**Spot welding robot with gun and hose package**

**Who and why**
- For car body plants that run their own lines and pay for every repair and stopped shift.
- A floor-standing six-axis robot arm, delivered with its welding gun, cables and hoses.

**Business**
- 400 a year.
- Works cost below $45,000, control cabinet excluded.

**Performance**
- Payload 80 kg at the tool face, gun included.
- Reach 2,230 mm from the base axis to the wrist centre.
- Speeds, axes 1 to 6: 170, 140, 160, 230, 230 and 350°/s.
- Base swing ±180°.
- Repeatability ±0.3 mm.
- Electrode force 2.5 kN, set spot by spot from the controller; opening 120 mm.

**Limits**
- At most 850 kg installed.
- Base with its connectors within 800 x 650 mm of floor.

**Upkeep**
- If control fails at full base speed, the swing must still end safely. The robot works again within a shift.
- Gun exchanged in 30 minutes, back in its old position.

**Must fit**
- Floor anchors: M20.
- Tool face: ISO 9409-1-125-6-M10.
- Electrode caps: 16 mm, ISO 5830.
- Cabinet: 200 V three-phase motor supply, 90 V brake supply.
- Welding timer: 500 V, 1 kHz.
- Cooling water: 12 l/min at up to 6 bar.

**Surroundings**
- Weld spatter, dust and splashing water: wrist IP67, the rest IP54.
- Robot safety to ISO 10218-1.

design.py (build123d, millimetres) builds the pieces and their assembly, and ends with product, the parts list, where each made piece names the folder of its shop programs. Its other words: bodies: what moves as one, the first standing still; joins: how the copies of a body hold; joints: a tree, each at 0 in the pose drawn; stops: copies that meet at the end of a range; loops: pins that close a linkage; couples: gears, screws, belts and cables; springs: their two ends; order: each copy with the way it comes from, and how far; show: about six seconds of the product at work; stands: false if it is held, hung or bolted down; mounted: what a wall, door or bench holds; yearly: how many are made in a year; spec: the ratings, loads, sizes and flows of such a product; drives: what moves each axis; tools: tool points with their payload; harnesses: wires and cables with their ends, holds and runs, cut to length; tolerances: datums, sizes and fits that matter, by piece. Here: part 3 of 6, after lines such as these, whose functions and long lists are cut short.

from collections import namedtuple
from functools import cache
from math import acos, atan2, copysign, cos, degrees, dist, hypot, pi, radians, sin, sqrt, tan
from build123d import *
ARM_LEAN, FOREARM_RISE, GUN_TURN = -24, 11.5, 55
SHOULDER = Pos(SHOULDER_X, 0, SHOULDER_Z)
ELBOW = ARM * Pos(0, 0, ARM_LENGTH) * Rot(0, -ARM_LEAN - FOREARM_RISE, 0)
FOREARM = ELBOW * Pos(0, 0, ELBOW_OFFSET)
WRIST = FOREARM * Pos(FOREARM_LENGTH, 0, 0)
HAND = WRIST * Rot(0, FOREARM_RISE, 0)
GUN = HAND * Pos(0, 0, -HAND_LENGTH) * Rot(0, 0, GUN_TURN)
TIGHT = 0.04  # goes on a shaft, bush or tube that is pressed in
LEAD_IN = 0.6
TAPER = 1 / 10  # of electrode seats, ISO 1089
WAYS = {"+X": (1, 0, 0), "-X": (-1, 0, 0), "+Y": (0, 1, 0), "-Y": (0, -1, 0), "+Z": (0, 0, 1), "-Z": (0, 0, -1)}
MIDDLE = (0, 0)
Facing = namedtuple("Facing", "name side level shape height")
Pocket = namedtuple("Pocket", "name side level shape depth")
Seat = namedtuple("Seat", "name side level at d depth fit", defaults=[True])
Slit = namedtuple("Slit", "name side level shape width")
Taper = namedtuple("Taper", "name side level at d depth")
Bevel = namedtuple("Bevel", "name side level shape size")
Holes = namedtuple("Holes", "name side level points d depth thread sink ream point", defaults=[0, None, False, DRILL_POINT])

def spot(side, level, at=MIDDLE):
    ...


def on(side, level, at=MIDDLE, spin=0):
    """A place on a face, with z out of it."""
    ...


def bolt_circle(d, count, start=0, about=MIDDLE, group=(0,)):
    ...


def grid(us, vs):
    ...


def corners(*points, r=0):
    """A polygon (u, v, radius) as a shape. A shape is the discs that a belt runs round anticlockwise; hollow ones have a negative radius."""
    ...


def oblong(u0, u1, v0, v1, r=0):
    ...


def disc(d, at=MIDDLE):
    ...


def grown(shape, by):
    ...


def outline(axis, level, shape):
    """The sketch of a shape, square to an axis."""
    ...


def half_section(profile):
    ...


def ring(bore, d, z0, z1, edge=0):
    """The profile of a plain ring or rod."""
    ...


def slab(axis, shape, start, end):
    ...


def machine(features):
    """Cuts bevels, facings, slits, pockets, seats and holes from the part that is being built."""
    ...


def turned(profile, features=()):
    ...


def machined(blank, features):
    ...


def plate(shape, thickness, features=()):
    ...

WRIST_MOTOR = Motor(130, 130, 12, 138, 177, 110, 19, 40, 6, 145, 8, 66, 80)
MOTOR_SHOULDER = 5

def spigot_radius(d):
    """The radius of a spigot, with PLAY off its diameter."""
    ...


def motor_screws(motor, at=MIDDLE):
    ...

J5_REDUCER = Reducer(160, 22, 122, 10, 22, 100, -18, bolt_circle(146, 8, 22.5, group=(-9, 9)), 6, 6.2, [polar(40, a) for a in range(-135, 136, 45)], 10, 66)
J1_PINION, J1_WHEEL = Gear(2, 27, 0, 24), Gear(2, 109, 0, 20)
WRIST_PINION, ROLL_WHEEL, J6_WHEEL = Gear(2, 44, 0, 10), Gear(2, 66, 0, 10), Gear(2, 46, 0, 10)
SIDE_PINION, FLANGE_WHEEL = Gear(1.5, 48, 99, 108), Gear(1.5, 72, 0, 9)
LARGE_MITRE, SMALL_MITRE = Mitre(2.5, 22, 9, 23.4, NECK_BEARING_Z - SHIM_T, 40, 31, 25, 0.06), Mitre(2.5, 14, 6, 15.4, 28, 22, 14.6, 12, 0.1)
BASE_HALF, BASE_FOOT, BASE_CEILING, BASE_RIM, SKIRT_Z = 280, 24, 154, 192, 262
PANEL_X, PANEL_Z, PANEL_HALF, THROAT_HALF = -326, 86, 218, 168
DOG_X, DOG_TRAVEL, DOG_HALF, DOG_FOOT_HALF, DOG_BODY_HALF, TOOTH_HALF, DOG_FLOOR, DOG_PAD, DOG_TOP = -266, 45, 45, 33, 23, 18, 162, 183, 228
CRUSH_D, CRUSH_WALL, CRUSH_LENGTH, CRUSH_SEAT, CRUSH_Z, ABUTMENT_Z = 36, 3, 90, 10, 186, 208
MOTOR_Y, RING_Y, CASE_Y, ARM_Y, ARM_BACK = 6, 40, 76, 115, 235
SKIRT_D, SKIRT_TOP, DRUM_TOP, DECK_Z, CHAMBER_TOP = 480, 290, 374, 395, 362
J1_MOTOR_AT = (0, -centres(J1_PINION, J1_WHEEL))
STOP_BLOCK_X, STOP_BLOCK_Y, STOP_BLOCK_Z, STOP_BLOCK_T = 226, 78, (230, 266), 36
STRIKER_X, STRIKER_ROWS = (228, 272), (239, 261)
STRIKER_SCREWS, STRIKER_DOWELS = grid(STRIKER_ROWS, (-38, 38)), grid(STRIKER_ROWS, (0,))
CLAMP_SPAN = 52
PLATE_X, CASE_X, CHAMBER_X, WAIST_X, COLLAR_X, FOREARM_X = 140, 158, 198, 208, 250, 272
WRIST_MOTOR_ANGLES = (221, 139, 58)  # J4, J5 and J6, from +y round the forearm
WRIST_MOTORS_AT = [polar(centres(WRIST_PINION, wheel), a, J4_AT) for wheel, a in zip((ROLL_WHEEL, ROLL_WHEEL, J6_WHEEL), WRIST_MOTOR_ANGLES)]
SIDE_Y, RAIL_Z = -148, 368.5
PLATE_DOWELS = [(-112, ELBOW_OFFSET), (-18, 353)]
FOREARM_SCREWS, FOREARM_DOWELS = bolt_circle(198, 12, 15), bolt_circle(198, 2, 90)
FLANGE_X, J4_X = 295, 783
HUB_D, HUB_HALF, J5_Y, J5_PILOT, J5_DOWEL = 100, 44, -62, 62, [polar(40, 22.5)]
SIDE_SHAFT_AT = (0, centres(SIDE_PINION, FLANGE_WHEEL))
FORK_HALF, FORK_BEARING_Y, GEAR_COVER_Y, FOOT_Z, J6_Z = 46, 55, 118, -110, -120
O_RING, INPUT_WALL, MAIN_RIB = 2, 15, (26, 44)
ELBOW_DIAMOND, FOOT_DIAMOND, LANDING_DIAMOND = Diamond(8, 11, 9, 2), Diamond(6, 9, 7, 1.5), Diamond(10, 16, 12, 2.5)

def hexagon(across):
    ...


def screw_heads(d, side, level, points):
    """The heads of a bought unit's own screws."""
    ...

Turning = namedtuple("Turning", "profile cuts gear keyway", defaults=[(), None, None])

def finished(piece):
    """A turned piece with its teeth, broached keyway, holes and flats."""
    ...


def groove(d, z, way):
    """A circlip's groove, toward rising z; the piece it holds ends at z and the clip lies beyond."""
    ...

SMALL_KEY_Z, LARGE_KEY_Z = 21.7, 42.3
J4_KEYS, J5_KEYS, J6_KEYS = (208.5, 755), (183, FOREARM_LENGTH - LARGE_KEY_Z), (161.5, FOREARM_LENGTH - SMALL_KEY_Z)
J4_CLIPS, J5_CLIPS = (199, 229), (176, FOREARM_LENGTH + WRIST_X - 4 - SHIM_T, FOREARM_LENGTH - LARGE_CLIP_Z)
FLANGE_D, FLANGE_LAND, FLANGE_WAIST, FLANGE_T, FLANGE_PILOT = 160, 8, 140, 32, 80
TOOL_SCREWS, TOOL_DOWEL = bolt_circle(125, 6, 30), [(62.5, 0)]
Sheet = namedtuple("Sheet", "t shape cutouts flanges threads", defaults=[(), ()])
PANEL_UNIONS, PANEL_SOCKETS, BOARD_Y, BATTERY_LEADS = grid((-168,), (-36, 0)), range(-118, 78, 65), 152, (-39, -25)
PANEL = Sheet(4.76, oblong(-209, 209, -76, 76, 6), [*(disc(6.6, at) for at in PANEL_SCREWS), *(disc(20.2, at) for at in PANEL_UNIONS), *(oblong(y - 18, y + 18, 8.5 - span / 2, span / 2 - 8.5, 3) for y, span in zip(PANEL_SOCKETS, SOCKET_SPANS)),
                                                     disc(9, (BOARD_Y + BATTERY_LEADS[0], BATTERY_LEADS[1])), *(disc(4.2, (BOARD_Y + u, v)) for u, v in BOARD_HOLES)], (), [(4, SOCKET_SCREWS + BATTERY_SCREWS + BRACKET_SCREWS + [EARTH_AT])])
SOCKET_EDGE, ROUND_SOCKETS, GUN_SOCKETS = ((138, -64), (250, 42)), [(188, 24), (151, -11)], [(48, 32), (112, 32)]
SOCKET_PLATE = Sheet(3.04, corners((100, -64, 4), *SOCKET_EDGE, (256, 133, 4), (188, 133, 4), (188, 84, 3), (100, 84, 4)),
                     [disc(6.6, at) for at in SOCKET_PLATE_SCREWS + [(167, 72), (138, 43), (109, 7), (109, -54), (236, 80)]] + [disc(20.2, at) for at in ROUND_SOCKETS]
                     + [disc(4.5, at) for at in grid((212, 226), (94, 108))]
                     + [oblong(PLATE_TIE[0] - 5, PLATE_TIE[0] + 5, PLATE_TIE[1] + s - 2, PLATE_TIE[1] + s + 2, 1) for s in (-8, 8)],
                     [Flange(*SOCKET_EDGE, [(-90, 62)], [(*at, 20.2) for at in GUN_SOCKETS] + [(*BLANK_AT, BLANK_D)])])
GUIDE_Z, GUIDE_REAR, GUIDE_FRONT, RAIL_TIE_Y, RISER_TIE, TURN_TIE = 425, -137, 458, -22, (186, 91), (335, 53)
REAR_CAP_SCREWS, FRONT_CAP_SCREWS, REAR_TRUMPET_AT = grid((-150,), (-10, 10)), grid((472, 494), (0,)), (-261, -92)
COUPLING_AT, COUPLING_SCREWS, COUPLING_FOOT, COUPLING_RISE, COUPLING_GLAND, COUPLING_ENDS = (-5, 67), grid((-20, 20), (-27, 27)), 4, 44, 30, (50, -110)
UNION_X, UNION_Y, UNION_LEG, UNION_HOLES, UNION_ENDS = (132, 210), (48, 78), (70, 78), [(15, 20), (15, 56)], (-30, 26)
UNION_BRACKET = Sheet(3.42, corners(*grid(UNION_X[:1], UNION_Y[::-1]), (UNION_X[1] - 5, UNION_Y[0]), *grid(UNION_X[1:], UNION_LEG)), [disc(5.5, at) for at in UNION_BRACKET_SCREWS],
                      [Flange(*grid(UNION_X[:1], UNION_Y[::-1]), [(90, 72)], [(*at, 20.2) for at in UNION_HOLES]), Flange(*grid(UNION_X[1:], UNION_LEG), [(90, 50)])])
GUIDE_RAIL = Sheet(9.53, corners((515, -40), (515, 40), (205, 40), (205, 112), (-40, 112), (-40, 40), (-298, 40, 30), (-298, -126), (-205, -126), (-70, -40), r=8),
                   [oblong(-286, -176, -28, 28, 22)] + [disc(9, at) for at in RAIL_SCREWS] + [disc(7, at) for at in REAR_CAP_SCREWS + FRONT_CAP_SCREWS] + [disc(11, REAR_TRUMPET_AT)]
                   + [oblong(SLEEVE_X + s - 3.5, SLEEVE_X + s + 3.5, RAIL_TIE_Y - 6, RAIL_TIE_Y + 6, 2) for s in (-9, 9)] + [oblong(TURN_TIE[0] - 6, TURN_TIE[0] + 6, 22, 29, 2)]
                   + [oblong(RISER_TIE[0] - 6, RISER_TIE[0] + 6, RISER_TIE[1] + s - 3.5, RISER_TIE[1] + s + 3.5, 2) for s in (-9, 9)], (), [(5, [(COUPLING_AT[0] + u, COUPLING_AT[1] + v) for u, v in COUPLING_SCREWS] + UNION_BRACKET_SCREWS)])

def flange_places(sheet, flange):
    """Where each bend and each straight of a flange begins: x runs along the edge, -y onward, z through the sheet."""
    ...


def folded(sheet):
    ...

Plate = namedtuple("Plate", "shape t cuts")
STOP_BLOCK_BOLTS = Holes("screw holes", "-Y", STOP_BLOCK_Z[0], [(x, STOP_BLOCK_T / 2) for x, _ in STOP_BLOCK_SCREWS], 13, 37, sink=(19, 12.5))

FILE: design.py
STOP_BLOCK = Plate(corners((STOP_BLOCK_X, STOP_BLOCK_Z[0], 2), (303, STOP_BLOCK_Z[0], 2), (287, STOP_BLOCK_Z[1]), (STOP_BLOCK_X, STOP_BLOCK_Z[1])), STOP_BLOCK_T, [STOP_BLOCK_BOLTS])
STRIKER_T, STRIKER_FOOT, DOG_T = SKIRT_Z - ABUTMENT_Z - 1, 17, DOG_TOP - DOG_FLOOR
STRIKER_BOLTS = Holes("screw holes", "+Z", STRIKER_FOOT, STRIKER_SCREWS, 13, STRIKER_FOOT + 1)
STRIKER = Plate(oblong(*STRIKER_X, -50, 50, 3), STRIKER_T,
                [*(Pocket("rebate", "+Z", STRIKER_T, oblong(STRIKER_X[0] - 12, STRIKER_X[1] + 12, *sorted((s * TOOTH_HALF, s * 62)), 10), STRIKER_T - STRIKER_FOOT) for s in (-1, 1)),
                 STRIKER_BOLTS, Holes("dowel holes", "-Z", 0, STRIKER_DOWELS, 16, 16, ream=True)])
# The dog's greased foot is twice as long as its tooth stands over it, so that it would take a friction of 1 to cock it
STOP_DOG = Plate(oblong(-DOG_FOOT_HALF, DOG_FOOT_HALF, -DOG_HALF, DOG_HALF, 3), DOG_T,
                 [*(Pocket("rebate", "+Z", DOG_T, oblong(*sorted((s * DOG_BODY_HALF, s * 45)), -57, 57, 10), DOG_TOP - DOG_PAD + 0.3) for s in (-1, 1)),
                  *(Pocket("step", "+Z", DOG_T, oblong(-35, 35, *sorted((s * TOOTH_HALF, s * 59)), 10), DOG_TOP - ABUTMENT_Z + 1) for s in (-1, 1)),
                  *(Seat("tube seat", side, DOG_HALF * WAYS[side][1], (0, CRUSH_Z - DOG_FLOOR), CRUSH_D + 0.1, CRUSH_SEAT) for side in ("-Y", "+Y"))])


def make_stop_block():
    return plate(*STOP_BLOCK)


def make_stop_dog():
    return plate(*STOP_DOG)


def make_striker():
    return plate(*STRIKER)


def make_crush_tube():
    return turned(ring(CRUSH_D - 2 * CRUSH_WALL, CRUSH_D, 0, CRUSH_LENGTH))


# ---------------------------------------------------------------- dress pack
CONDUIT_D, CAP_FLAT, TRUMPET_RISE = 44, GUIDE_Z - RAIL_Z - GUIDE_RAIL.t, 70
GUIDE_D, GUIDE_WALL, COLLAR_LENGTH, COLLAR_TRAVEL = 90, 3, 36, 335
GUIDE_END, STOP_D, STOP_WALL, STOP_START = GUIDE_FRONT - 6, 80, 5, GUIDE_REAR + COLLAR_LENGTH + COLLAR_TRAVEL
SPRING_D, SPRING_WIRE, SPRING_LENGTH = 64, 4, GUIDE_FRONT - GUIDE_REAR - COLLAR_LENGTH
TUBE_SCREWS_X, GUIDE_VENTS_X = (-127, 445), (-96, 166, 420)
GUIDE_HOLES = Holes("screw and vent holes", "-X", -GUIDE_D / 2, grid((0,), TUBE_SCREWS_X + GUIDE_VENTS_X), 6.6, GUIDE_WALL + 2)


def cap_cuts(start, end, screws, tube_screw):
    return [Facing("flat", "-Y", -CAP_FLAT, oblong(-70, 70, start - 45, end + 45), 5), Holes("threads", "-Y", -CAP_FLAT, [(y, x) for x, y in screws], 6, 17, 14),
            Holes("tube screw thread", "-X", -51, [(0, tube_screw)], 6, 11, 9, (11, 0.5))]


REAR_CAP = Turning([(26, -164, 3), (51, -164, 4), (51, -117, 2), (45.1, -117, 0.8), (45.1, GUIDE_REAR), (26, GUIDE_REAR)], cap_cuts(-164, -117, REAR_CAP_SCREWS, TUBE_SCREWS_X[0]))
FRONT_CAP = Turning([(45.1, 438, 0.8), (51, 438, 2), (51, 508, 7), (34, 508), (34, 531), (42, 531, 3), (42, 540, 2), (26, 540, 7), (26, GUIDE_FRONT), (40.1, GUIDE_FRONT), (40.1, GUIDE_END, 0.6), (45.1, GUIDE_END)],
                    cap_cuts(438, 508, FRONT_CAP_SCREWS, TUBE_SCREWS_X[1]))


def make_rear_cap():
    return finished(REAR_CAP)


def make_front_cap():
    return finished(FRONT_CAP)


def make_guide_tube():
    return turned(ring(GUIDE_D - 2 * GUIDE_WALL, GUIDE_D, GUIDE_REAR, GUIDE_END), [GUIDE_HOLES])


def make_stop_sleeve():  # guides the spring and ends the collar's travel
    return turned(ring(STOP_D - 2 * STOP_WALL, STOP_D, STOP_START, GUIDE_FRONT))


def make_spring_collar():
    bore, rim, seat = CONDUIT_D / 2, GUIDE_D / 2 - GUIDE_WALL - 0.4, SPRING_D / 2 - SPRING_WIRE
    return turned([(bore, 0, 1.5), (rim, 0, 1.5), (rim, COLLAR_LENGTH, 1.5), (seat, COLLAR_LENGTH), (seat, COLLAR_LENGTH + 10, 1.5), (bore, COLLAR_LENGTH + 10, 1.5)])


def make_return_spring():
    return turned(ring(SPRING_D - 2 * SPRING_WIRE, SPRING_D, 0, SPRING_LENGTH))


def clamshell(radius, levels):
    """Gives the round part that is being built the seam and the sunk screws of its two halves."""
    add(slab("X", oblong(-60, 60, -70, 70), -0.3, 0.3) - slab("Z", disc(2 * radius + 6), -70, 70), mode=Mode.SUBTRACT)
    machine([Seat("screw recess", "-X", -40, at, 7.5, 26, False) for at in grid((-radius, radius), levels)])
    add(screw_heads(3, "-X", -14, grid((-radius, radius), levels)))


def make_trumpet():
    with BuildPart() as trumpet:
        revolve(outline("Y", 0, corners((CONDUIT_D / 2, 42), (37, 42, 4), (37, 19), (33, 19), (33, -19), (37, -19), (38, -52, 22), (50, -63, 2), (46, -68, 2), (CONDUIT_D / 2, -35, 40))), Axis.Z)
        clamshell(28, (-28, 30))
    return trumpet.part


def make_trumpet_clamp():
    """Stands on z = 0; the trumpet lies along x."""
    with BuildPart() as clamp:
        add(slab("X", [(0, TRUMPET_RISE, 43), (-22, 6, 0), (22, 6, 0)], -19, 19))
        add(slab("X", oblong(-54, 54, TRUMPET_RISE - 9, TRUMPET_RISE + 9, 3), -12, 12))
        extrude(outline("Z", 0, oblong(-30, 30, -30, 30, 6)), 10)
        add(screw_heads(4, "+Z", TRUMPET_RISE + 9, grid((0,), (-47, 47))) + screw_heads(4, "+Z", 10, grid((-24, 24), (-22, 22))))
        add([slab("X", oblong(y - 9, y + 9, TRUMPET_RISE - 0.5, TRUMPET_RISE + 0.5), -20, 20) for y in (-47, 47)], mode=Mode.SUBTRACT)  # seam between its halves
        extrude(outline("X", 0, disc(66, (0, TRUMPET_RISE))), 20, both=True, mode=Mode.SUBTRACT)
        extrude(outline("Z", 0, disc(10)), 24, mode=Mode.SUBTRACT)
    return clamp.part


def make_wear_ring():
    with BuildPart() as wear_ring:
        revolve(outline("Y", 0, corners((CONDUIT_D / 2 + 0.5, -14, 2), (35, -14, 10), (35, 14, 10), (CONDUIT_D / 2 + 0.5, 14, 2))), Axis.Z)
        clamshell(27, (0,))
    return wear_ring.part


# ---------------------------------------------------------------- welding gun: z = 0 at the tool flange; plates lie in x and z
DISC_T, ADAPTER_Z, TOP_Z, CRADLE_Z, FRAME_Z, CAGE_X, CAGE_HALF, CHEEK_T, CHEEK_PANEL = 2, -14, -30, -137, -157, -66, 72, 10, 16
FRAME_Y, FRAME_T, LEVER_Y, LEVER_T, GUN_ARM_T, ANCHOR_T = 54, 16, 41, 12, 38.1, 60
# 8.5 kN of the cylinder gives 3 kN at the caps, and 11 to 15 kN at each bolt of an arm: the bolts clamp metal spacers and thin insulators, round steel shear bushes
SPACER_SEAT, SHEAR_BUSH_BORE, SHEAR_BUSH_D, LINER_D, LINER_PLAY, INSULATOR_T, WASHER_T = (37, (ANCHOR_T - GUN_ARM_T) / 2), 13, 22, 25, 0.03, 2, 3
PIVOT, TRUNNION, ROD_PIN, GUN_MOTOR_X = (28, -382), (28, -207), (-172, -207), 285
CHEEK_HALF, CHEEK_PITCH, CHEEK_Y = 40, 14, CAGE_HALF + CHEEK_PANEL / 2
CHEEK_X, CAGE_LEVELS, END_SCREWS_Y = CAGE_X + CHEEK_HALF, ((TOP_Z + ADAPTER_Z) / 2, (CRADLE_Z + FRAME_Z) / 2), (-46, 0, 46)
CHEEK_SCREWS_X, CHEEK_DOWELS_X = ((CHEEK_X - offset, CHEEK_X + offset) for offset in (8, 33))
CHEEK_SCREWS, CHEEK_DOWELS, END_SCREWS = grid(CHEEK_SCREWS_X, CAGE_LEVELS[1:]), grid(CHEEK_DOWELS_X, CAGE_LEVELS[1:]), grid(END_SCREWS_Y, CAGE_LEVELS)
FRAME_SCREWS_X, TRANSFORMER_SCREWS = (-5, 50, 105), grid((-30, 170), (-30, 30))
FIXED_BOLTS, ANCHOR_BOLTS, MOVING_BOLTS = [(-166, -403), (-46, -403)], [(-98, -312), (-52, -342)], [(104, -403), (196, -403)]
BAR_SCREWS, FRONT_TRUMPET_AT, BAR_T, TRUMPET_TURN = [(100, 10), (122, -31)], (192, -161), 30, -73
FIXED_BLOCK_X, MOVING_BLOCK_X, BLOCK_Z, BLOCK_HALF, BLOCK_SCREWS, SHUNT_Y = -107, 89, -470, 12, grid((0,), (-20, 20)), (-123, -91)
# Each end of a shunt lies under a steel plate: two M8 on conical spring washers keep 36 kN on it through the heat cycles, which is 33 MPa on the leaves
SHUNT_HALF, PAD_HALF, PAD_SCREWS, SPRING_WASHER_T = (SHUNT_Y[1] - SHUNT_Y[0]) / 2, 19, grid((-9.5, 9.5), (0,)), 2
FIXED_SHANK, MOVING_SHANK = (-26, -747), (177, -739)  # upper ends
SHANK_D, SHANK_WALL, SHANK_DROP, SHANK_BEND, SHANK_NOSE, CAP_D, CAP_LENGTH = 25, 8, 141, 38, 12, 16, 14
CAP_STEM, COOLING_TUBE_D, HOLDER_D, COOLING_TUBE_TOP, SHANK_O_RING, SHANK_O_RING_SEAT = 12, 6, 13, 166, 17, 1.6
FIXED_END, MOVING_END, FITTING_SPINS = -803, -835, (118, 138, 95, 130)
PINCH_OFFSET, SLIT_WIDTH, SLIT_SAW, SHANK_PIN_DROP = 19, 2, 80, 20
SENSOR_SCREWS, SENSOR_T, SENSOR_TOP = grid((-8,), (-693, -733)), 26, (0, -683)
CLIP_AT, FRAME_CLIPS_AT, HOSE_D, SENSOR_CABLE_D, GUN_CLAMP_AT = (0, 62), [(40, -236), (10, -282)], 8, 4.5, (288, -140)
FIXED_PORTS, MOVING_PORTS = [(FIXED_SHANK[0], z) for z in (-630, -660)], [(MOVING_SHANK[0], z) for z in (-662, -692)]
FIXED_RECESS, MOVING_RECESS, INLAY_T = corners((-122, -502), (-66, -596), (-40, -596), (-72, -502), r=8), corners((156, -500), (160, -636), (196, -636), (200, -500), r=8), 8


def end_threads(thickness):
    return Holes("end plate threads", "-X", CAGE_X, grid(END_SCREWS_Y, (thickness / 2,)), 6, 18, 14)


def pinch_bolts(shank, end):
    """Two screws draw the slit socket shut on the shank, on the side away from the throat."""
    return Holes("pinch screw holes", "+Z", GUN_ARM_T, grid((shank[0] + copysign(PINCH_OFFSET, shank[0]),), (end + 10, end + 28)), 8, GUN_ARM_T + 5, GUN_ARM_T + 2.6, (9, GUN_ARM_T / 2))


def shank_pin(shank):
    return [(shank[0], shank[1] - SHANK_PIN_DROP)]

def arm_cuts(shape, bolts, block_x, shank, end, ports, recess, relief):
    """Water runs from the upper port down the cooling tube to the cap, and back round the tube to the lower port."""
    axis, socket, saw_x = (shank[0], GUN_ARM_T / 2), shank[1] - end, shank[0] + copysign((SLIT_SAW + SHANK_D) / 2 - 2, shank[0])
    return [Bevel("edge", "+Z", GUN_ARM_T, shape, 2), Bevel("edge", "-Z", 0, shape, 2),
            Holes("bush holes", "+Z", GUN_ARM_T, bolts, LINER_D, GUN_ARM_T + 2, ream=True), Holes("terminal threads", "+Z", GUN_ARM_T, [(block_x + u, BLOCK_Z + v) for u, v in BLOCK_SCREWS], 8, 29, 25),
            Holes("water way", "-Y", end, [axis], 16, 150, sink=(SHANK_O_RING + 2 * O_RING, socket + SHANK_O_RING_SEAT)), Seat("shank socket", "-Y", end, axis, SHANK_D, socket),
            Holes("water ports", "+Z", GUN_ARM_T, ports, 10, 20, 17), Holes("set screw thread", "+Z", GUN_ARM_T, shank_pin(shank), 6, 16, 14), pinch_bolts(shank, end),
            Slit("slit", "+Z", (GUN_ARM_T - SLIT_WIDTH) / 2, [(saw_x, end - 45, SLIT_SAW / 2), (saw_x, end + socket - 18, SLIT_SAW / 2)], SLIT_WIDTH),
            Pocket("recess", "+Z", GUN_ARM_T, recess, INLAY_T), Pocket("relief", "-Z", 0, corners(*relief, r=10), 24), Holes("tube holder seat", "-Y", end, [axis], HOLDER_D, 175, ream=True, point=118)]


# No metal joins the gun to the flange: the disc centres the adapter plate by its spigots, each screw stands free in an insulating bush, and washers and dowel are ceramic.
# The screws' 30 kN each reach laminate only over the disc's whole face, at 14 MPa, and their friction holds 1,690 N m
DISC_SPIGOT, TOOL_BUSH_D, CERAMIC_T, TOOL_WASHER_T = spigot_radius(FLANGE_PILOT), 13, 2, 1.6
ADAPTER_T, TOP_T, CRADLE_T, TOP_HALF = -DISC_T - ADAPTER_Z, ADAPTER_Z - TOP_Z, CRADLE_Z - FRAME_Z, 90
INSULATING_DISC = Turning([(30, -5), (DISC_SPIGOT, -5, LEAD_IN), (DISC_SPIGOT, 0), (FLANGE_D / 2 - 1, 0), (FLANGE_D / 2 - 1, DISC_T), (DISC_SPIGOT, DISC_T), (DISC_SPIGOT, DISC_T + 6, LEAD_IN), (30, DISC_T + 6)],
                          [Holes("bolt holes", "+Z", DISC_T, TOOL_SCREWS, TOOL_BUSH_D, DISC_T + 1), Holes("dowel hole", "+Z", DISC_T, TOOL_DOWEL, 10.2, DISC_T + 1)])
TOOL_BUSH = Turning(ring(10.3, TOOL_BUSH_D - 0.1, ADAPTER_Z + CERAMIC_T + 0.2, 0))
TOOL_BOLTS = Holes("tool bolt holes", "-Z", 0, TOOL_SCREWS, TOOL_BUSH_D, ADAPTER_T + 1, sink=(20.5, CERAMIC_T))
# The adapter plate stays on the robot. The whole gun lands under it on two dowels, and hangs on four screws that are driven from above; J6 turns each clear of the wrist
GUN_BOLTS, LANDING_DOWELS = Holes("gun bolt holes", "+Z", ADAPTER_T, grid((-54, 116), (-79, 79)), 11, ADAPTER_T + 1, sink=(17, 2)), grid((90,), (-79, 79))
ADAPTER_SHAPE = corners((CAGE_X + 0.5, -TOP_HALF, 5), (140, -TOP_HALF, 10), (140, TOP_HALF, 10), (CAGE_X + 0.5, TOP_HALF, 5))
ADAPTER_PLATE = Plate(ADAPTER_SHAPE, ADAPTER_T,
                      [Bevel("edge", "+Z", ADAPTER_T, ADAPTER_SHAPE, 3), TOOL_BOLTS, GUN_BOLTS, Seat("pilot seat", "+Z", ADAPTER_T, MIDDLE, FLANGE_PILOT, ADAPTER_T + 1),
                       Holes("dowel holes", "+Z", ADAPTER_T, TOOL_DOWEL + LANDING_DOWELS, 10, ADAPTER_T + 2, ream=True), Holes("bar threads", "+Z", ADAPTER_T, BAR_SCREWS, 8, ADAPTER_T + 6, ADAPTER_T + 3)])
TOP_BOLTS = Holes("cheek screw holes", "+Z", TOP_T, grid((CHEEK_X - CHEEK_PITCH, CHEEK_X + CHEEK_PITCH), (-CHEEK_Y, CHEEK_Y)), 9, TOP_T + 1, sink=(14, 8.5))
TOP_DOWELS = grid((CHEEK_X,), (-CHEEK_Y, CHEEK_Y))
TOP_PLATE = Plate(corners((CAGE_X, -TOP_HALF), (140, -TOP_HALF, 10), (140, TOP_HALF, 10), (CAGE_X, TOP_HALF)), TOP_T,
                  [TOP_BOLTS, Holes("cheek dowel holes", "+Z", TOP_T, TOP_DOWELS, 8, TOP_T + 2, ream=True), Holes("landing dowel holes", "+Z", TOP_T, LANDING_DOWELS, 10, TOP_T + 2, ream=True),
                   Holes("gun threads", "+Z", TOP_T, GUN_BOLTS.points, 10, TOP_T + 6, TOP_T + 3), Holes("ways for the tool screws", "+Z", TOP_T, TOOL_SCREWS, 19, TOP_T + 1),
                   Seat("window", "+Z", TOP_T, MIDDLE, 96, TOP_T + 1, False), Pocket("front window", "+Z", TOP_T, oblong(70, 132, -66, 66, 12), TOP_T + 0.5), end_threads(TOP_T)])
FRAME_BOLTS = Holes("frame screw holes", "+Z", CRADLE_T, grid(FRAME_SCREWS_X, (-FRAME_Y - FRAME_T / 2, FRAME_Y + FRAME_T / 2)), 9, CRADLE_T + 1, sink=(14, 10))
TRANSFORMER_BOLTS = Holes("transformer screw holes", "-Z", 0, TRANSFORMER_SCREWS, 9, CRADLE_T + 1, sink=(14, 8.2))
CRADLE = Plate(corners((CAGE_X, -CAGE_HALF), (200, -CAGE_HALF, 10), (200, CAGE_HALF, 10), (CAGE_X, CAGE_HALF)), CRADLE_T,
               [FRAME_BOLTS, TRANSFORMER_BOLTS, Pocket("window", "+Z", CRADLE_T, oblong(-12, 152, -46, 46, 12), CRADLE_T + 0.5), end_threads(CRADLE_T),
                *(Holes("cheek threads", side, CAGE_HALF * WAYS[side][1], grid(CHEEK_SCREWS_X, (CRADLE_T / 2,)), 8, 20, 17.5) for side in ("-Y", "+Y")),
                *(Holes("cheek dowel holes", side, CAGE_HALF * WAYS[side][1], grid(CHEEK_DOWELS_X, (CRADLE_T / 2,)), 8, 11, ream=True) for side in ("-Y", "+Y"))])
END_BOLTS = Holes("screw holes", "+Z", 18, [(y, -z) for y, z in END_SCREWS], 6.6, 19, sink=(11, 5))
END_PLATE = Plate(oblong(-CAGE_HALF - CHEEK_T, CAGE_HALF + CHEEK_T, DISC_T + 2, -FRAME_Z, 6), 18, [*(Pocket("flute", "+Z", 18, oblong(y - w, y + w, 14, 140, 6), 12) for y, w in ((-67, 9), (-23, 13), (23, 13), (67, 9))), END_BOLTS])
CHEEK = Plate(oblong(-CHEEK_HALF, CHEEK_HALF, FRAME_Z, TOP_Z, 1), CHEEK_PANEL,
              [Pocket("rebate", "+Z", CHEEK_PANEL, oblong(-CHEEK_HALF - 12, CHEEK_HALF + 12, FRAME_Z - 14, CRADLE_Z, 10), CHEEK_PANEL - CHEEK_T),
               Pocket("panel", "+Z", CHEEK_PANEL, oblong(5 - CHEEK_HALF, CHEEK_HALF - 5, CRADLE_Z + 6, TOP_Z - 6, 6), 1.5), Pocket("relief", "-Z", 0, oblong(10 - CHEEK_HALF, CHEEK_HALF - 10, CRADLE_Z + 8, TOP_Z - 28, 10), 8),
               Holes("screw holes", "+Z", CHEEK_T, [(x - CHEEK_X, z) for x, z in CHEEK_SCREWS], 9, CHEEK_T + 1), Holes("dowel holes", "+Z", CHEEK_T, [(x - CHEEK_X, z) for x, z in CHEEK_DOWELS], 8, CHEEK_T + 2, ream=True),
               Holes("top threads", "+Y", TOP_Z, grid((-CHEEK_PITCH, CHEEK_PITCH), (CHEEK_PANEL / 2,)), 8, 24, 20), Holes("top dowel hole", "+Y", TOP_Z, [(0, CHEEK_PANEL / 2)], 8, 11, ream=True)])
# Reliefs in the far faces lighten the gun
FRAME_RELIEF = Pocket("relief", "-Z", 0, corners((-52, -188), (110, -188), (110, -248), (68, -296), (66, -350), (-22, -350), (-60, -290), r=12), 8)
ANCHOR_RELIEF = Pocket("relief", "-Z", 0, corners((-198, -238), (-208, -272), (-132, -318), (-122, -284), (-152, -260), (-152, -238), r=10), 46)
FRAME_PLATE = Plate(corners((-192, -424, 6), (75, -424, 24), (80, -300, 30), (120, -250, 20), (120, FRAME_Z), (-60, FRAME_Z), (-70, -255, 30), (-192, -380, 16)), FRAME_T,
                    [Holes("bush holes", "+Z", FRAME_T, FIXED_BOLTS + ANCHOR_BOLTS, SHEAR_BUSH_D, FRAME_T + 2, ream=True), Seat("pivot seat", "+Z", FRAME_T, PIVOT, 25, FRAME_T + 1), Holes("threads", "+Y", FRAME_Z, grid(FRAME_SCREWS_X, (FRAME_T / 2,)), 8, 24, 19),
                     Holes("clip threads", "+Z", FRAME_T, FRAME_CLIPS_AT, 5, 13, 11), FRAME_RELIEF])
LEVER_PLATE = Plate([(*TRUNNION, 24), (*PIVOT, 42), (206, -414, 12), (206, -350, 12), (92, -312, -24)], LEVER_T,
                    [Holes("bush holes", "+Z", LEVER_T, MOVING_BOLTS, SHEAR_BUSH_D, LEVER_T + 2, ream=True), Seat("pivot bush seat", "+Z", LEVER_T, PIVOT, 30, LEVER_T + 1), Seat("trunnion bush seat", "+Z", LEVER_T, TRUNNION, 30, LEVER_T + 1)])
ROD_ANCHOR = Plate(corners((-204, -168, 14), (-206, -225, 40), (-220, -275, 36), (-42, -384, 24), (-14, -338, 24), (-140, -256, 20), (-144, -168, 14)), ANCHOR_T,
                   [Holes("bush holes", "+Z", ANCHOR_T, ANCHOR_BOLTS, LINER_D, ANCHOR_T - 6, sink=SPACER_SEAT, ream=True), *(Seat("spacer seat", "-Z", 0, at, *SPACER_SEAT, False) for at in ANCHOR_BOLTS),
                    Holes("pin hole", "+Z", ANCHOR_T, [ROD_PIN], 12, ANCHOR_T + 2, ream=True), Pocket("rod slot", "+Y", -168, oblong(-220, -125, 19.5, 40.5, 10), 62), ANCHOR_RELIEF])
FIXED_SHAPE = corners((-186, -384, 8), (-186, -420, 14), (-155, -440, 20), (-155, -482, 50), (-100, -570, 150), (-60, -660, 120), (-53, FIXED_END, 4), (2, FIXED_END, 4), (4, -640, 120), (-33, -560, 60), (-33, -445, 20), (-24, -384, 8))
MOVING_SHAPE = corners((84, -384, 8), (74, -500, 10), (144, -548, 40), (147, MOVING_END, 4), (207, MOVING_END, 4), (216, -384, 8))
FIXED_ARM = Plate(FIXED_SHAPE, GUN_ARM_T, arm_cuts(FIXED_SHAPE, FIXED_BOLTS, FIXED_BLOCK_X, FIXED_SHANK, FIXED_END, FIXED_PORTS, FIXED_RECESS, [(-100, -432), (-100, -552), (-76, -600), (-34, -600), (-44, -560), (-44, -432)])
                  + [Holes("sensor threads", "+Z", GUN_ARM_T, SENSOR_SCREWS, 4, 14, 11)])
MOVING_ARM = Plate(MOVING_SHAPE, GUN_ARM_T,
                   arm_cuts(MOVING_SHAPE, MOVING_BOLTS, MOVING_BLOCK_X, MOVING_SHANK, MOVING_END, MOVING_PORTS, MOVING_RECESS, [(106, -432), (104, -500), (154, -538), (156, -644), (201, -644), (205, -432)]))
FIXED_INLAY, MOVING_INLAY = (Plate(grown(recess, -0.1), INLAY_T, []) for recess in (FIXED_RECESS, MOVING_RECESS))  # they keep spatter out of the recesses
BLOCK_LENGTH = -SHUNT_Y[0] - GUN_ARM_T / 2
TERMINAL_BLOCK = Plate(oblong(-BLOCK_HALF, BLOCK_HALF, -29, 29), BLOCK_LENGTH,
                       [Holes("screw holes", "+Z", BLOCK_LENGTH, BLOCK_SCREWS, 9, BLOCK_LENGTH + 1), Holes("clip thread", "-X", -BLOCK_HALF, [CLIP_AT], 5, 14, 11),
                        Holes("shunt threads", "+X", BLOCK_HALF, [(u, BLOCK_LENGTH - SHUNT_HALF) for u, _ in PAD_SCREWS], 8, 2 * BLOCK_HALF + 6, 2 * BLOCK_HALF + 3)])
SHUNT_PLATE = Sheet(6.35, oblong(-PAD_HALF, PAD_HALF, -SHUNT_HALF, SHUNT_HALF, 2), [disc(8.5, at) for at in PAD_SCREWS])
BLOCK_PLATE = Sheet(4.76, oblong(-BLOCK_HALF, BLOCK_HALF, -30, 30, 2), [disc(8.5, at) for at in BLOCK_SCREWS])
TRUMPET_BAR = Plate([(*BAR_SCREWS[0], 15), (*FRONT_TRUMPET_AT, 22), (GUN_CLAMP_AT[0] + CLAMP_SPAN / 2, GUN_CLAMP_AT[1], 14), (206, -106, -20)], BAR_T,
                    [Holes("screw holes", "+Z", BAR_T, BAR_SCREWS, 9, BAR_T + 1, sink=(14, 9)), Holes("post screw hole", "-Z", 0, [FRONT_TRUMPET_AT], 11, BAR_T + 1, sink=(17, 3)),
                     Holes("clamp threads", "+Z", BAR_T, bolt_circle(CLAMP_SPAN, 2, 0, GUN_CLAMP_AT), 6, 18, 14), Pocket("relief", "-Z", 0, [(135, -53, 11), (176, -127, 13)], 22), Pocket("relief", "-Z", 0, oblong(208, 252, -162, -132, 10), 22)])
POST_HEIGHT, POST_HALF = 42, 30
POST_THREADS = Holes("accessory threads", "-Y", -POST_HALF, grid((-21, 21), (8, POST_HEIGHT - 8)), 5, 15, 12)
TRUMPET_POST = Plate(oblong(-POST_HALF, POST_HALF, -POST_HALF, POST_HALF, 4), POST_HEIGHT, [Holes("screw hole", "+Z", POST_HEIGHT, [MIDDLE], 11, POST_HEIGHT + 1), POST_THREADS])
FRAME_OUT = FRAME_Y + FRAME_T
PIVOT_PIN = Turning([(0, -10), (17, -10), (17, -14, 1), (29, -14, 3), (29, 0, 0.5), (12.48, 0), *[(min(r, 12.48), z) for r, z in groove(25, 2 * FRAME_OUT, 1)], (12.48, 2 * FRAME_OUT + 5, 1), (0, 2 * FRAME_OUT + 5)])
ROD_PIN_SHAPE = Turning([(0, -6), (11, -6, 1), (11, 0), (5.98, 0), *[(min(r, 5.98), z) for r, z in groove(12, ANCHOR_T, 1)], (5.98, ANCHOR_T + 4, 0.6), (0, ANCHOR_T + 4)])


def spacer(level):
    """Stands between an arm's insulator and the plate at that level."""
    return Turning(ring(SHEAR_BUSH_D, 36, INSULATOR_T, level - GUN_ARM_T / 2, 0.4))


def shear_bush(across):  # shorter than the stack, which the bolt clamps
    r, half = (SHEAR_BUSH_D - LINER_PLAY) / 2, across / 2 - 0.2
    return Turning([(SHEAR_BUSH_BORE / 2, -half), (r, -half, LEAD_IN), (r, half, LEAD_IN), (SHEAR_BUSH_BORE / 2, half)])


ARM_INSULATOR = Turning([(SHEAR_BUSH_D / 2, -19), ((LINER_D - LINER_PLAY) / 2, -19, 0.4), ((LINER_D - LINER_PLAY) / 2, 0), (18.4, 0), (18.4, INSULATOR_T), (SHEAR_BUSH_D / 2, INSULATOR_T)])
LONG_SPACER, SHORT_SPACER = spacer(FRAME_Y), spacer(LEVER_Y)
LONG_SHEAR_BUSH, SHORT_SHEAR_BUSH = shear_bush(2 * FRAME_OUT), shear_bush(2 * (LEVER_Y + LEVER_T))
HOLDER_BORE = COOLING_TUBE_D - 0.2  # squeezes the soft tube
TUBE_HOLDER = Turning([(HOLDER_BORE / 2, -14), ((HOLDER_D + TIGHT) / 2, -14, 0.4), ((HOLDER_D + TIGHT) / 2, 0, LEAD_IN), (HOLDER_BORE / 2, 0)])  # parts flow from return


def make_insulating_disc():
    return finished(INSULATING_DISC)


def make_tool_bush():
    return finished(TOOL_BUSH)


def make_arm_insulator():
    return finished(ARM_INSULATOR)


def make_adapter_plate():
    return plate(*ADAPTER_PLATE)


def make_top_plate():
    return plate(*TOP_PLATE)


def make_cradle():
    return plate(*CRADLE)


def make_end_plate():
    return plate(*END_PLATE)


def make_cheek():
    return plate(*CHEEK)


def make_frame_plate():
    return plate(*FRAME_PLATE)


def make_lever_plate():
    return plate(*LEVER_PLATE)


def make_rod_anchor():
    return plate(*ROD_ANCHOR)


def make_fixed_arm():
    return plate(*FIXED_ARM)


def make_moving_arm():
    return plate(*MOVING_ARM)


def make_terminal_block():
    return plate(*TERMINAL_BLOCK)


def make_shunt_plate():
    return folded(SHUNT_PLATE)


def make_block_plate():
    return folded(BLOCK_PLATE)


def make_fixed_inlay():
    return plate(*FIXED_INLAY)


def make_moving_inlay():
    return plate(*MOVING_INLAY)


def make_trumpet_bar():
    return plate(*TRUMPET_BAR)


def make_trumpet_post():
    return plate(*TRUMPET_POST)


def make_pivot_pin():
    return finished(PIVOT_PIN)


def make_rod_pin():
    return finished(ROD_PIN_SHAPE)


def make_long_spacer():
    return finished(LONG_SPACER)


def make_short_spacer():
    return finished(SHORT_SPACER)


def make_long_shear_bush():
    return finished(LONG_SHEAR_BUSH)


def make_short_shear_bush():
    return finished(SHORT_SHEAR_BUSH)


def make_tube_holder():
    return finished(TUBE_HOLDER)


def along_shank(d, wall, top, nose):
    with BuildPart() as tube:
        with BuildLine(Plane.XZ):
            FilletPolyline((0, top), (0, -SHANK_DROP), (SHANK_BEND + nose, -SHANK_DROP), radius=SHANK_BEND)
        with BuildSketch(Plane.XY.offset(top)):
            Circle(d / 2)
            Circle(d / 2 - wall, mode=Mode.SUBTRACT)
        sweep()
    return tube.part


CAP_SEAT = Taper("cap seat", "+X", SHANK_BEND + SHANK_NOSE, (0, -SHANK_DROP), CAP_STEM, 11.5)
SHANK_PIN_HOLES = [Holes("pin hole", side, WAYS[side][1] * SHANK_D / 2, shank_pin(MIDDLE), 4, 3.5, point=118) for side in ("-Y", "+Y")]  # a dog point screw aims the cap and keeps the shank on its O-ring


def make_electrode_shank():
    return machined(along_shank(SHANK_D, SHANK_WALL, 0, SHANK_NOSE), [CAP_SEAT, *SHANK_PIN_HOLES])


def make_shank_pin():
    with BuildPart() as screw:
        revolve(half_section([(0, -10), (1.98, -10, 0.3), (1.98, -7), (3, -7, 0.5), (3, 0), (0, 0)]), Axis.Z)
        extrude(outline("Z", -2.4, hexagon(3)), 3, mode=Mode.SUBTRACT)
    return screw.part


def make_cooling_tube(shank, end):
    return along_shank(COOLING_TUBE_D, 1, end + COOLING_TUBE_TOP - shank[1], SHANK_NOSE - 1)


def make_electrode_cap():  # ISO 5830 dome, 16 across; it seats on its taper, with the shoulder 1 clear of the shank
    stem = [((CAP_STEM + TIGHT + TAPER * z) / 2, z) for z in (-10, 1)]
    with BuildPart() as cap:
        revolve(outline("Y", 0, corners((0, 3), (4, 3), (4, -10), *stem, (CAP_D / 2, 1), (CAP_D / 2, CAP_LENGTH, CAP_D / 2 - 0.05), (0, CAP_LENGTH))), Axis.Z)
    return cap.part


TERMINALS_X, TERMINAL_Z, TRANSFORMER_END, SHUNT_MIDDLE = (30, 72), -136, 214, sum(SHUNT_Y) / 2
TERMINAL_SCREWS = [(x + u, SHUNT_MIDDLE) for x in TERMINALS_X for u, _ in PAD_SCREWS]
WATER_STUBS, STUB_Y, WELD_SOCKET_AT = [(85, -48), (80, -106)], -84, (30, -78)
LINK_PORTS, LINK_Z = grid((-8, 72), (STUB_Y + 1,)), -178  # a hose between them leads the water from one half of the rectifier to the other
SHUNT_T, SHUNT_LEAVES = 14, 24
MANIFOLD_SCREWS, MANIFOLD_PORTS = grid((-44,), (-79, -126)), grid((-56, -32), (-42, -68, -90, -112))  # the upper ports take the supply hoses
THERMOSTAT_AT, FLOW_SWITCH_AT = (-6, -42), (-44, 10)  # sockets


def make_transformer():
    with BuildPart() as transformer:
        add(slab("X", oblong(-70, 70, CRADLE_Z, TOP_Z - 1, 6), CAGE_X + 2, TRANSFORMER_END))
        add([slab("Z", oblong(x - half, x + half, SHUNT_Y[0], end, 2), TERMINAL_Z, TERMINAL_Z + 18) for x in TERMINALS_X for half, end in ((PAD_HALF, SHUNT_Y[1]), (13, -60))])
        add([slab("Y", oblong(x - 9, x + 9, z - 10, z + 10, 2), STUB_Y - 10, -60) for x, z in WATER_STUBS])
        add(slab("Y", corners((18, TERMINAL_Z), (82, TERMINAL_Z), (82, LINK_Z, 3), (-18, LINK_Z, 3), (-18, -162, 3), (18, -162, 3)), STUB_Y - 6, STUB_Y + 8))
        add([slab("Z", disc(10, at), LINK_Z, LINK_Z + 11) for at in LINK_PORTS], mode=Mode.SUBTRACT)
        add([slab("X", disc(d, at), TRANSFORMER_END, TRANSFORMER_END + 10) for d, at in ((40, WELD_SOCKET_AT), (10, THERMOSTAT_AT))])
        add([slab("Z", disc(8, at), TERMINAL_Z, TERMINAL_Z + 18) for at in TERMINAL_SCREWS] + [slab("Z", disc(8, at), CRADLE_Z, CRADLE_Z + 16) for at in TRANSFORMER_SCREWS]
            + [slab("X", disc(6, at), TRANSFORMER_END - 14, TRANSFORMER_END) for at in MANIFOLD_SCREWS] + [slab("X", disc(10, (STUB_Y, z)), x - 2, x + 9) for x, z in WATER_STUBS], mode=Mode.SUBTRACT)
    return transformer.part


def make_manifold():
    with BuildPart() as manifold:
        extrude(outline("Z", 0, oblong(-68, -20, -134, -22, 3)), 20)
        ports = list(zip(MANIFOLD_PORTS, (8, 7, 7, 7) * 2))
        add([slab("Z", disc(2.4 * bore, at), 20, 30) for at, bore in ports] + [slab("Y", disc(10, FLOW_SWITCH_AT), -22, -14)])
        add([slab("Y", disc(12, (y, 10)), -117, -35) for y in (-56, -32)] + [slab("Z", disc(bore, at), 10, 30) for at, bore in ports], mode=Mode.SUBTRACT)
        machine([Holes("screw holes", "+Z", 20, MANIFOLD_SCREWS, 6.6, 20)])
    return manifold.part


def make_fitting(elbow):
    """A push-in water fitting, M10; the elbow's hose leaves toward +x."""
    with BuildPart() as fitting:
        revolve(half_section([(0, -8), (5, -8, 0.6), (5, 0), (7.5, 0), (7.5, 24, 1), (0, 24)]), Axis.Z)
        extrude(outline("Z", 0, hexagon(16)), 6)
        if elbow:
            add(slab("X", disc(14, (0, 15)), 0, 20))
            add(slab("X", disc(5.5, (0, 15)), 0, 20), mode=Mode.SUBTRACT)
        add(slab("Z", disc(6), -8, 19 if elbow else 24), mode=Mode.SUBTRACT)
    return fitting.part


def make_twin_clip(bore):
    """Stands on z = 0; two hoses or cables run through it along x."""
    with BuildPart() as clip:
        add(slab("X", oblong(-17, 17, 0, 16, 3), -8, 8))
        add([slab("X", disc(bore, (y, 8)), -8, 8) for y in (-10, 10)] + [slab("Z", disc(5.5), 0, 16)], mode=Mode.SUBTRACT)
    return clip.part


def make_sensor():
    """Finds the edge of the sheet beside the fixed electrode."""
    with BuildPart() as sensor:
        extrude(outline("Z", 0, oblong(-28, 23, -743, SENSOR_TOP[1], 3)), SENSOR_T)
        add(slab("Y", disc(10, (SENSOR_TOP[0], SENSOR_T / 2)), SENSOR_TOP[1], SENSOR_TOP[1] + 8))
        add([slab("Z", oblong(-18, 19, z - 2, z + 2, 1), SENSOR_T, SENSOR_T + 1.5) for z in (-703, -713, -723)])
        machine([Holes("screw holes", "+Z", SENSOR_T, SENSOR_SCREWS, 4.5, SENSOR_T, sink=(8, 4.5))])
    return sensor.part


def make_sensor_hood():
    with BuildPart() as hood:
        extrude(outline("Z", 1, oblong(-20, 13, -776, -743, 2)), SENSOR_T - 5)
        add(screw_heads(4, "+Z", SENSOR_T - 4, [(-3, -762)]))
    return hood.part


def band(line, near, far):
    """The shape between two distances to the left of a line of (u, v, radius)."""
    ways = [(Vector(b[:2]) - Vector(a[:2])).normalized() for a, b in zip(line, line[1:])]

    def side(by):
        for (u, v, r), a, b in zip(line, ways[:1] + ways, ways + ways[-1:]):
            shift = (a + b) * (by / (1 + a.dot(b)))
            yield u - shift.Y, v + shift.X, r and (r - by if a.cross(b).Z > 0 else r + by)

    return corners(*side(near), *list(side(far))[::-1])


def shunt(line, terminal_x):
    """A strap of copper leaves, welded solid at both ends."""
    leaves = [(line[0][0] + 2 * (terminal_x - line[0][0]), *line[0][1:]), *line[1:-1], (line[-1][0], BLOCK_Z + 22, 0)]
    with BuildPart() as strap:
        add(slab("Y", band(line, -SHUNT_T / 2, SHUNT_T / 2), *SHUNT_Y))
        add([slab("Y", band(leaves, at - 0.04, at + 0.04), *SHUNT_Y) for at in (SHUNT_T * (k / SHUNT_LEAVES - 0.5) for k in range(1, SHUNT_LEAVES))], mode=Mode.SUBTRACT)
        add([slab("Z", disc(9, (terminal_x + u, SHUNT_MIDDLE)), TERMINAL_Z - SHUNT_T, TERMINAL_Z) for u, _ in PAD_SCREWS], mode=Mode.SUBTRACT)
        add([slab("X", disc(9, (SHUNT_MIDDLE, BLOCK_Z + u)), FIXED_BLOCK_X, MOVING_BLOCK_X) for u, _ in PAD_SCREWS], mode=Mode.SUBTRACT)
    return strap.part


def make_fixed_shunt():
    x, z = FIXED_BLOCK_X + BLOCK_HALF + SHUNT_T / 2, TERMINAL_Z - SHUNT_T / 2
    return shunt([(TERMINALS_X[0] + PAD_HALF, z, 0), (-59, z, 19), (-61, -289, 107), (x, -399, 93), (x, -492, 0)], TERMINALS_X[0])


def make_moving_shunt():
    x, z = MOVING_BLOCK_X - BLOCK_HALF - SHUNT_T / 2, TERMINAL_Z - SHUNT_T / 2
    return shunt([(TERMINALS_X[1] - PAD_HALF, z, 0), (113, z, 15), (79, -289, 107), (x, -400, 107), (x, -492, 0)], TERMINALS_X[1])


TRUNNION_Z, ROD_EYE_Z, CYLINDER_NOSE = TRUNNION[0] - GUN_MOTOR_X, ROD_PIN[0] - GUN_MOTOR_X, -395


def make_cylinder_housing():
    """The ball screw cylinder, along z from its motor face."""
    with BuildPart() as housing:
        add(slab("Z", oblong(-65, 65, -65, 65, 10), -18, 0))
        add(slab("Z", oblong(-40, 40, -40, 40, 8), -300, -18))
        revolve(half_section([(0, CYLINDER_NOSE), (30, CYLINDER_NOSE, 2), (30, -375), (39, -375, 3), (39, -300), (0, -300)]), Axis.Z)
        add(screw_heads(4, "-Z", CYLINDER_NOSE, bolt_circle(45, 4, 45)))
        add(slab("X", disc(25, (0, TRUNNION_Z)), -LEVER_Y - LEVER_T, LEVER_Y + LEVER_T))
        add(slab("X", disc(34, (0, TRUNNION_Z)), 0.1 - LEVER_Y, LEVER_Y - 0.1))
        revolve(half_section([(0, CYLINDER_NOSE), (16.04, CYLINDER_NOSE), (16.04, -324), (26.04, -324), (26.04, -226), (10.04, -226), (10.04, -210), (22, -210), (22, -70), (18.04, -70), (18.04, -60), (22, -60), (22, -6), (55, -6), (55, 0), (0, 0)]), Axis.Z, mode=Mode.SUBTRACT)
        add([slab("Z", disc(8, at), -18, 0) for at in motor_screws(WRIST_MOTOR)], mode=Mode.SUBTRACT)
    return housing.part


def make_cylinder_rod():
    with BuildPart() as rod:
        revolve(half_section([(0, -420), (16, -420, 1), (16, -290), (26, -290), (26, -250), (10.04, -250), (10.04, -370), (0, -370)]), Axis.Z)
        add(slab("X", [(0, ROD_EYE_Z, 17), (0, -420, 11)], -10.4, 10.4))
        add(slab("X", disc(12.02, (0, ROD_EYE_Z)), -11, 11), mode=Mode.SUBTRACT)
    return rod.part


def make_ball_screw():
    with BuildPart() as screw:
        revolve(half_section([(0, -340), (10, -340, 1), (10, -209.9), (18, -209.9), (18, -100), (21.96, -100), (21.96, -70.1), (18, -70.1), (18, -8), (9.5, -8), (9.5, -56), (0, -56)]), Axis.Z)
        extrude(outline("Z", -56, oblong(0, 12.3, -3, 3)), 48, mode=Mode.SUBTRACT)
    return screw.part


# ---------------------------------------------------------------- where the pieces stand
def meshing(spin, toward, wheel, mate):
    """The spin at which a gear that lies in that direction from a wheel meshes with it."""
    return toward + 180 + ((toward - spin) * wheel.teeth + 180) / mate.teeth


def heads(frame, holes):
    return faces(frame, holes.side, holes.level - sum(WAYS[holes.side]) * (holes.sink[1] if holes.sink else 0), holes.points)


def faces(frame, side, level, points):
    return [frame * on(side, level, at) for at in points]


def second_dowel(frame, side, level, pair):
    """The place of a pair's second dowel, with x toward the first."""
    first, second = (spot(side, level, at) for at in pair)
    return frame * Plane(second, first - second, WAYS[side]).location


def case_heads(place, reducer):
    return faces(place, "+Z", reducer.flange - reducer.sunk, [(u, -v) for u, v in reducer.case_screws])


def point(frame, *xyz):
    return [round(v, 3) for v in (frame * Pos(*(xyz or (0, 0, 0)))).position]


def way(frame, side="+Z"):
    return [round(v, 6) for v in ((frame * Pos(*WAYS.get(side, side))).position - frame.position).normalized()]


def up(z):
    return Pos(0, 0, z)


FLIP = Rot(180, 0, 0)
ALONG = FOREARM * on("+X", 0)
J1_PLACE, J2_PLACE, J3_PLACE = on("-Z", SKIRT_Z), SHOULDER * on("+Y", CASE_Y), ELBOW * on("+Y", CASE_Y)
J4_PLACE, J5_PLACE, J6_PLACE = ALONG * up(J4_X), HAND * on("-Y", J5_Y), HAND * on("-Z", J6_Z)
CYLINDER = GUN * on("+X", GUN_MOTOR_X, (0, TRUNNION[1]))
J1_SPIN, CROSS_SPIN, J5_SPIN = meshing(0, -90, J1_WHEEL, J1_PINION), 180 / SMALL_MITRE.teeth, 180 / LARGE_MITRE.teeth
SIDE_SPIN = 2 * CROSS_SPIN - FOREARM_RISE
MAIN_MOTORS = [on("+Z", DECK_Z, J1_MOTOR_AT), SHOULDER * on("-Y", MOTOR_Y, spin=180), ELBOW * on("-Y", MOTOR_Y, spin=180)]
MAIN_ROTORS = [MAIN_MOTORS[0] * Rot(0, 0, J1_SPIN), *MAIN_MOTORS[1:]]
INPUT_GEARS = [place * up(-MOTOR_SHOULDER) * FLIP for place in MAIN_MOTORS[1:]]
WRIST_MOTORS = [ELBOW * on("-X", PLATE_X, at, spin) for at, spin in zip(WRIST_MOTORS_AT, (180, 180, 90))] + [CYLINDER]
WRIST_ROTORS = [ELBOW * on("-X", PLATE_X, at, -meshing(0, angle, wheel, WRIST_PINION)) for at, angle, wheel in zip(WRIST_MOTORS_AT, WRIST_MOTOR_ANGLES, (ROLL_WHEEL, ROLL_WHEEL, J6_WHEEL))] + [CYLINDER]
MOTOR_PINIONS = [rotor * up(-MOTOR_SHOULDER) * FLIP for rotor in WRIST_ROTORS[:3]]
BACK, J5_INPUT, CROSS = WRIST * on("-X", 0), WRIST * on("-Y", 0, spin=J5_SPIN), WRIST * on("+Y", 0, spin=CROSS_SPIN)
CROSS_FAR, SIDE = CROSS * up(SIDE_SHAFT_AT[1]) * FLIP, HAND * on("-Z", 0, SIDE_SHAFT_AT, SIDE_SPIN)
J6_INPUT = HAND * on("-Z", 0, spin=meshing(SIDE_SPIN, 90, SIDE_PINION, FLANGE_WHEEL))
SMALL_MITRES = [BACK, CROSS, CROSS_FAR, SIDE]
MITRE_SHIMS = [ALONG * up(J5_CLIPS[1]), BACK * up(LARGE_MITRE.back), J5_INPUT * up(LARGE_MITRE.back)]
MITRE_KEYS = [place * Pos(6, 0, SMALL_KEY_Z) for place in SMALL_MITRES]
HUB_KEYS = [ALONG * Pos(r, 0, z) for r, z in ((20, J4_KEYS[0]), (12, J5_KEYS[0]), (12.5, J5_KEYS[1]), (6, J6_KEYS[0]))]
J5_CARRIER, CROSS_PLACE, SIDE_PLACE = WRIST * on("-Y", J5_Y), WRIST * on("+Y", 0), HAND * on("-Z", 0, SIDE_SHAFT_AT)
STOP_BLOCK_PLACE, GUN_ARM_PLACE = on("-Y", STOP_BLOCK_Y + STOP_BLOCK_T / 2), GUN * on("-Y", GUN_ARM_T / 2)
DOG = Pos(DOG_X, 0, DOG_FLOOR)

ELBOW_DIAMONDS = [second_dowel(FOREARM, "+X", FOREARM_X - ELBOW_DIAMOND.shank, FOREARM_DOWELS), second_dowel(ELBOW, "-X", CASE_X + ELBOW_DIAMOND.shank, PLATE_DOWELS)]
CRUSH_TUBES = [on(side, (DOG_HALF - CRUSH_SEAT) * WAYS[side][1], (DOG_X, CRUSH_Z)) for side in ("-Y", "+Y")]
TOOL_SEATS = heads(GUN * up(ADAPTER_Z), TOOL_BOLTS)
COUPLING = ELBOW * Pos(*COUPLING_AT, RAIL_Z + GUIDE_RAIL.t)
PLATE_PLACE, COVER_PLACE, FOOT_PLACE = ELBOW * on("+X", PLATE_X), J5_PLACE * up(J5_REDUCER.flange), HAND * up(J6_Z)
PANEL_PLACE = on("+X", PANEL_X - PANEL.t, (0, PANEL_Z))
STANDOFF = 10
BOARD_PLACE = PANEL_PLACE * Pos(BOARD_Y, 0, STANDOFF)
RAIL_TOP = ELBOW * up(RAIL_Z + GUIDE_RAIL.t)
UNION_FLANGE = RAIL_TOP * next(flange_places(UNION_BRACKET, UNION_BRACKET.flanges[0]))[2]
UNIONS = faces(PANEL_PLACE, "-Z", 0, PANEL_UNIONS) + faces(UNION_FLANGE, "-Z", 0, [(u, -v) for u, v in UNION_HOLES])
ELBOW_SIDE = ELBOW * on("-Y", SIDE_Y)
SOCKET_FLANGE = ELBOW_SIDE * next(flange_places(SOCKET_PLATE, SOCKET_PLATE.flanges[0]))[2]
SOCKETS = [ELBOW_SIDE * Pos(*at, SOCKET_PLATE.t) for at in ROUND_SOCKETS] + [SOCKET_FLANGE * Pos(u, -v, SOCKET_PLATE.t) for u, v in GUN_SOCKETS]
GUN_PLUGS = [place * Rot(0, 0, turn) for place, turn in zip(SOCKETS[2:], (-40, -65))]
TRUNK_BORE, ARM_BORE, GUN_BORE = 40, 35, 30
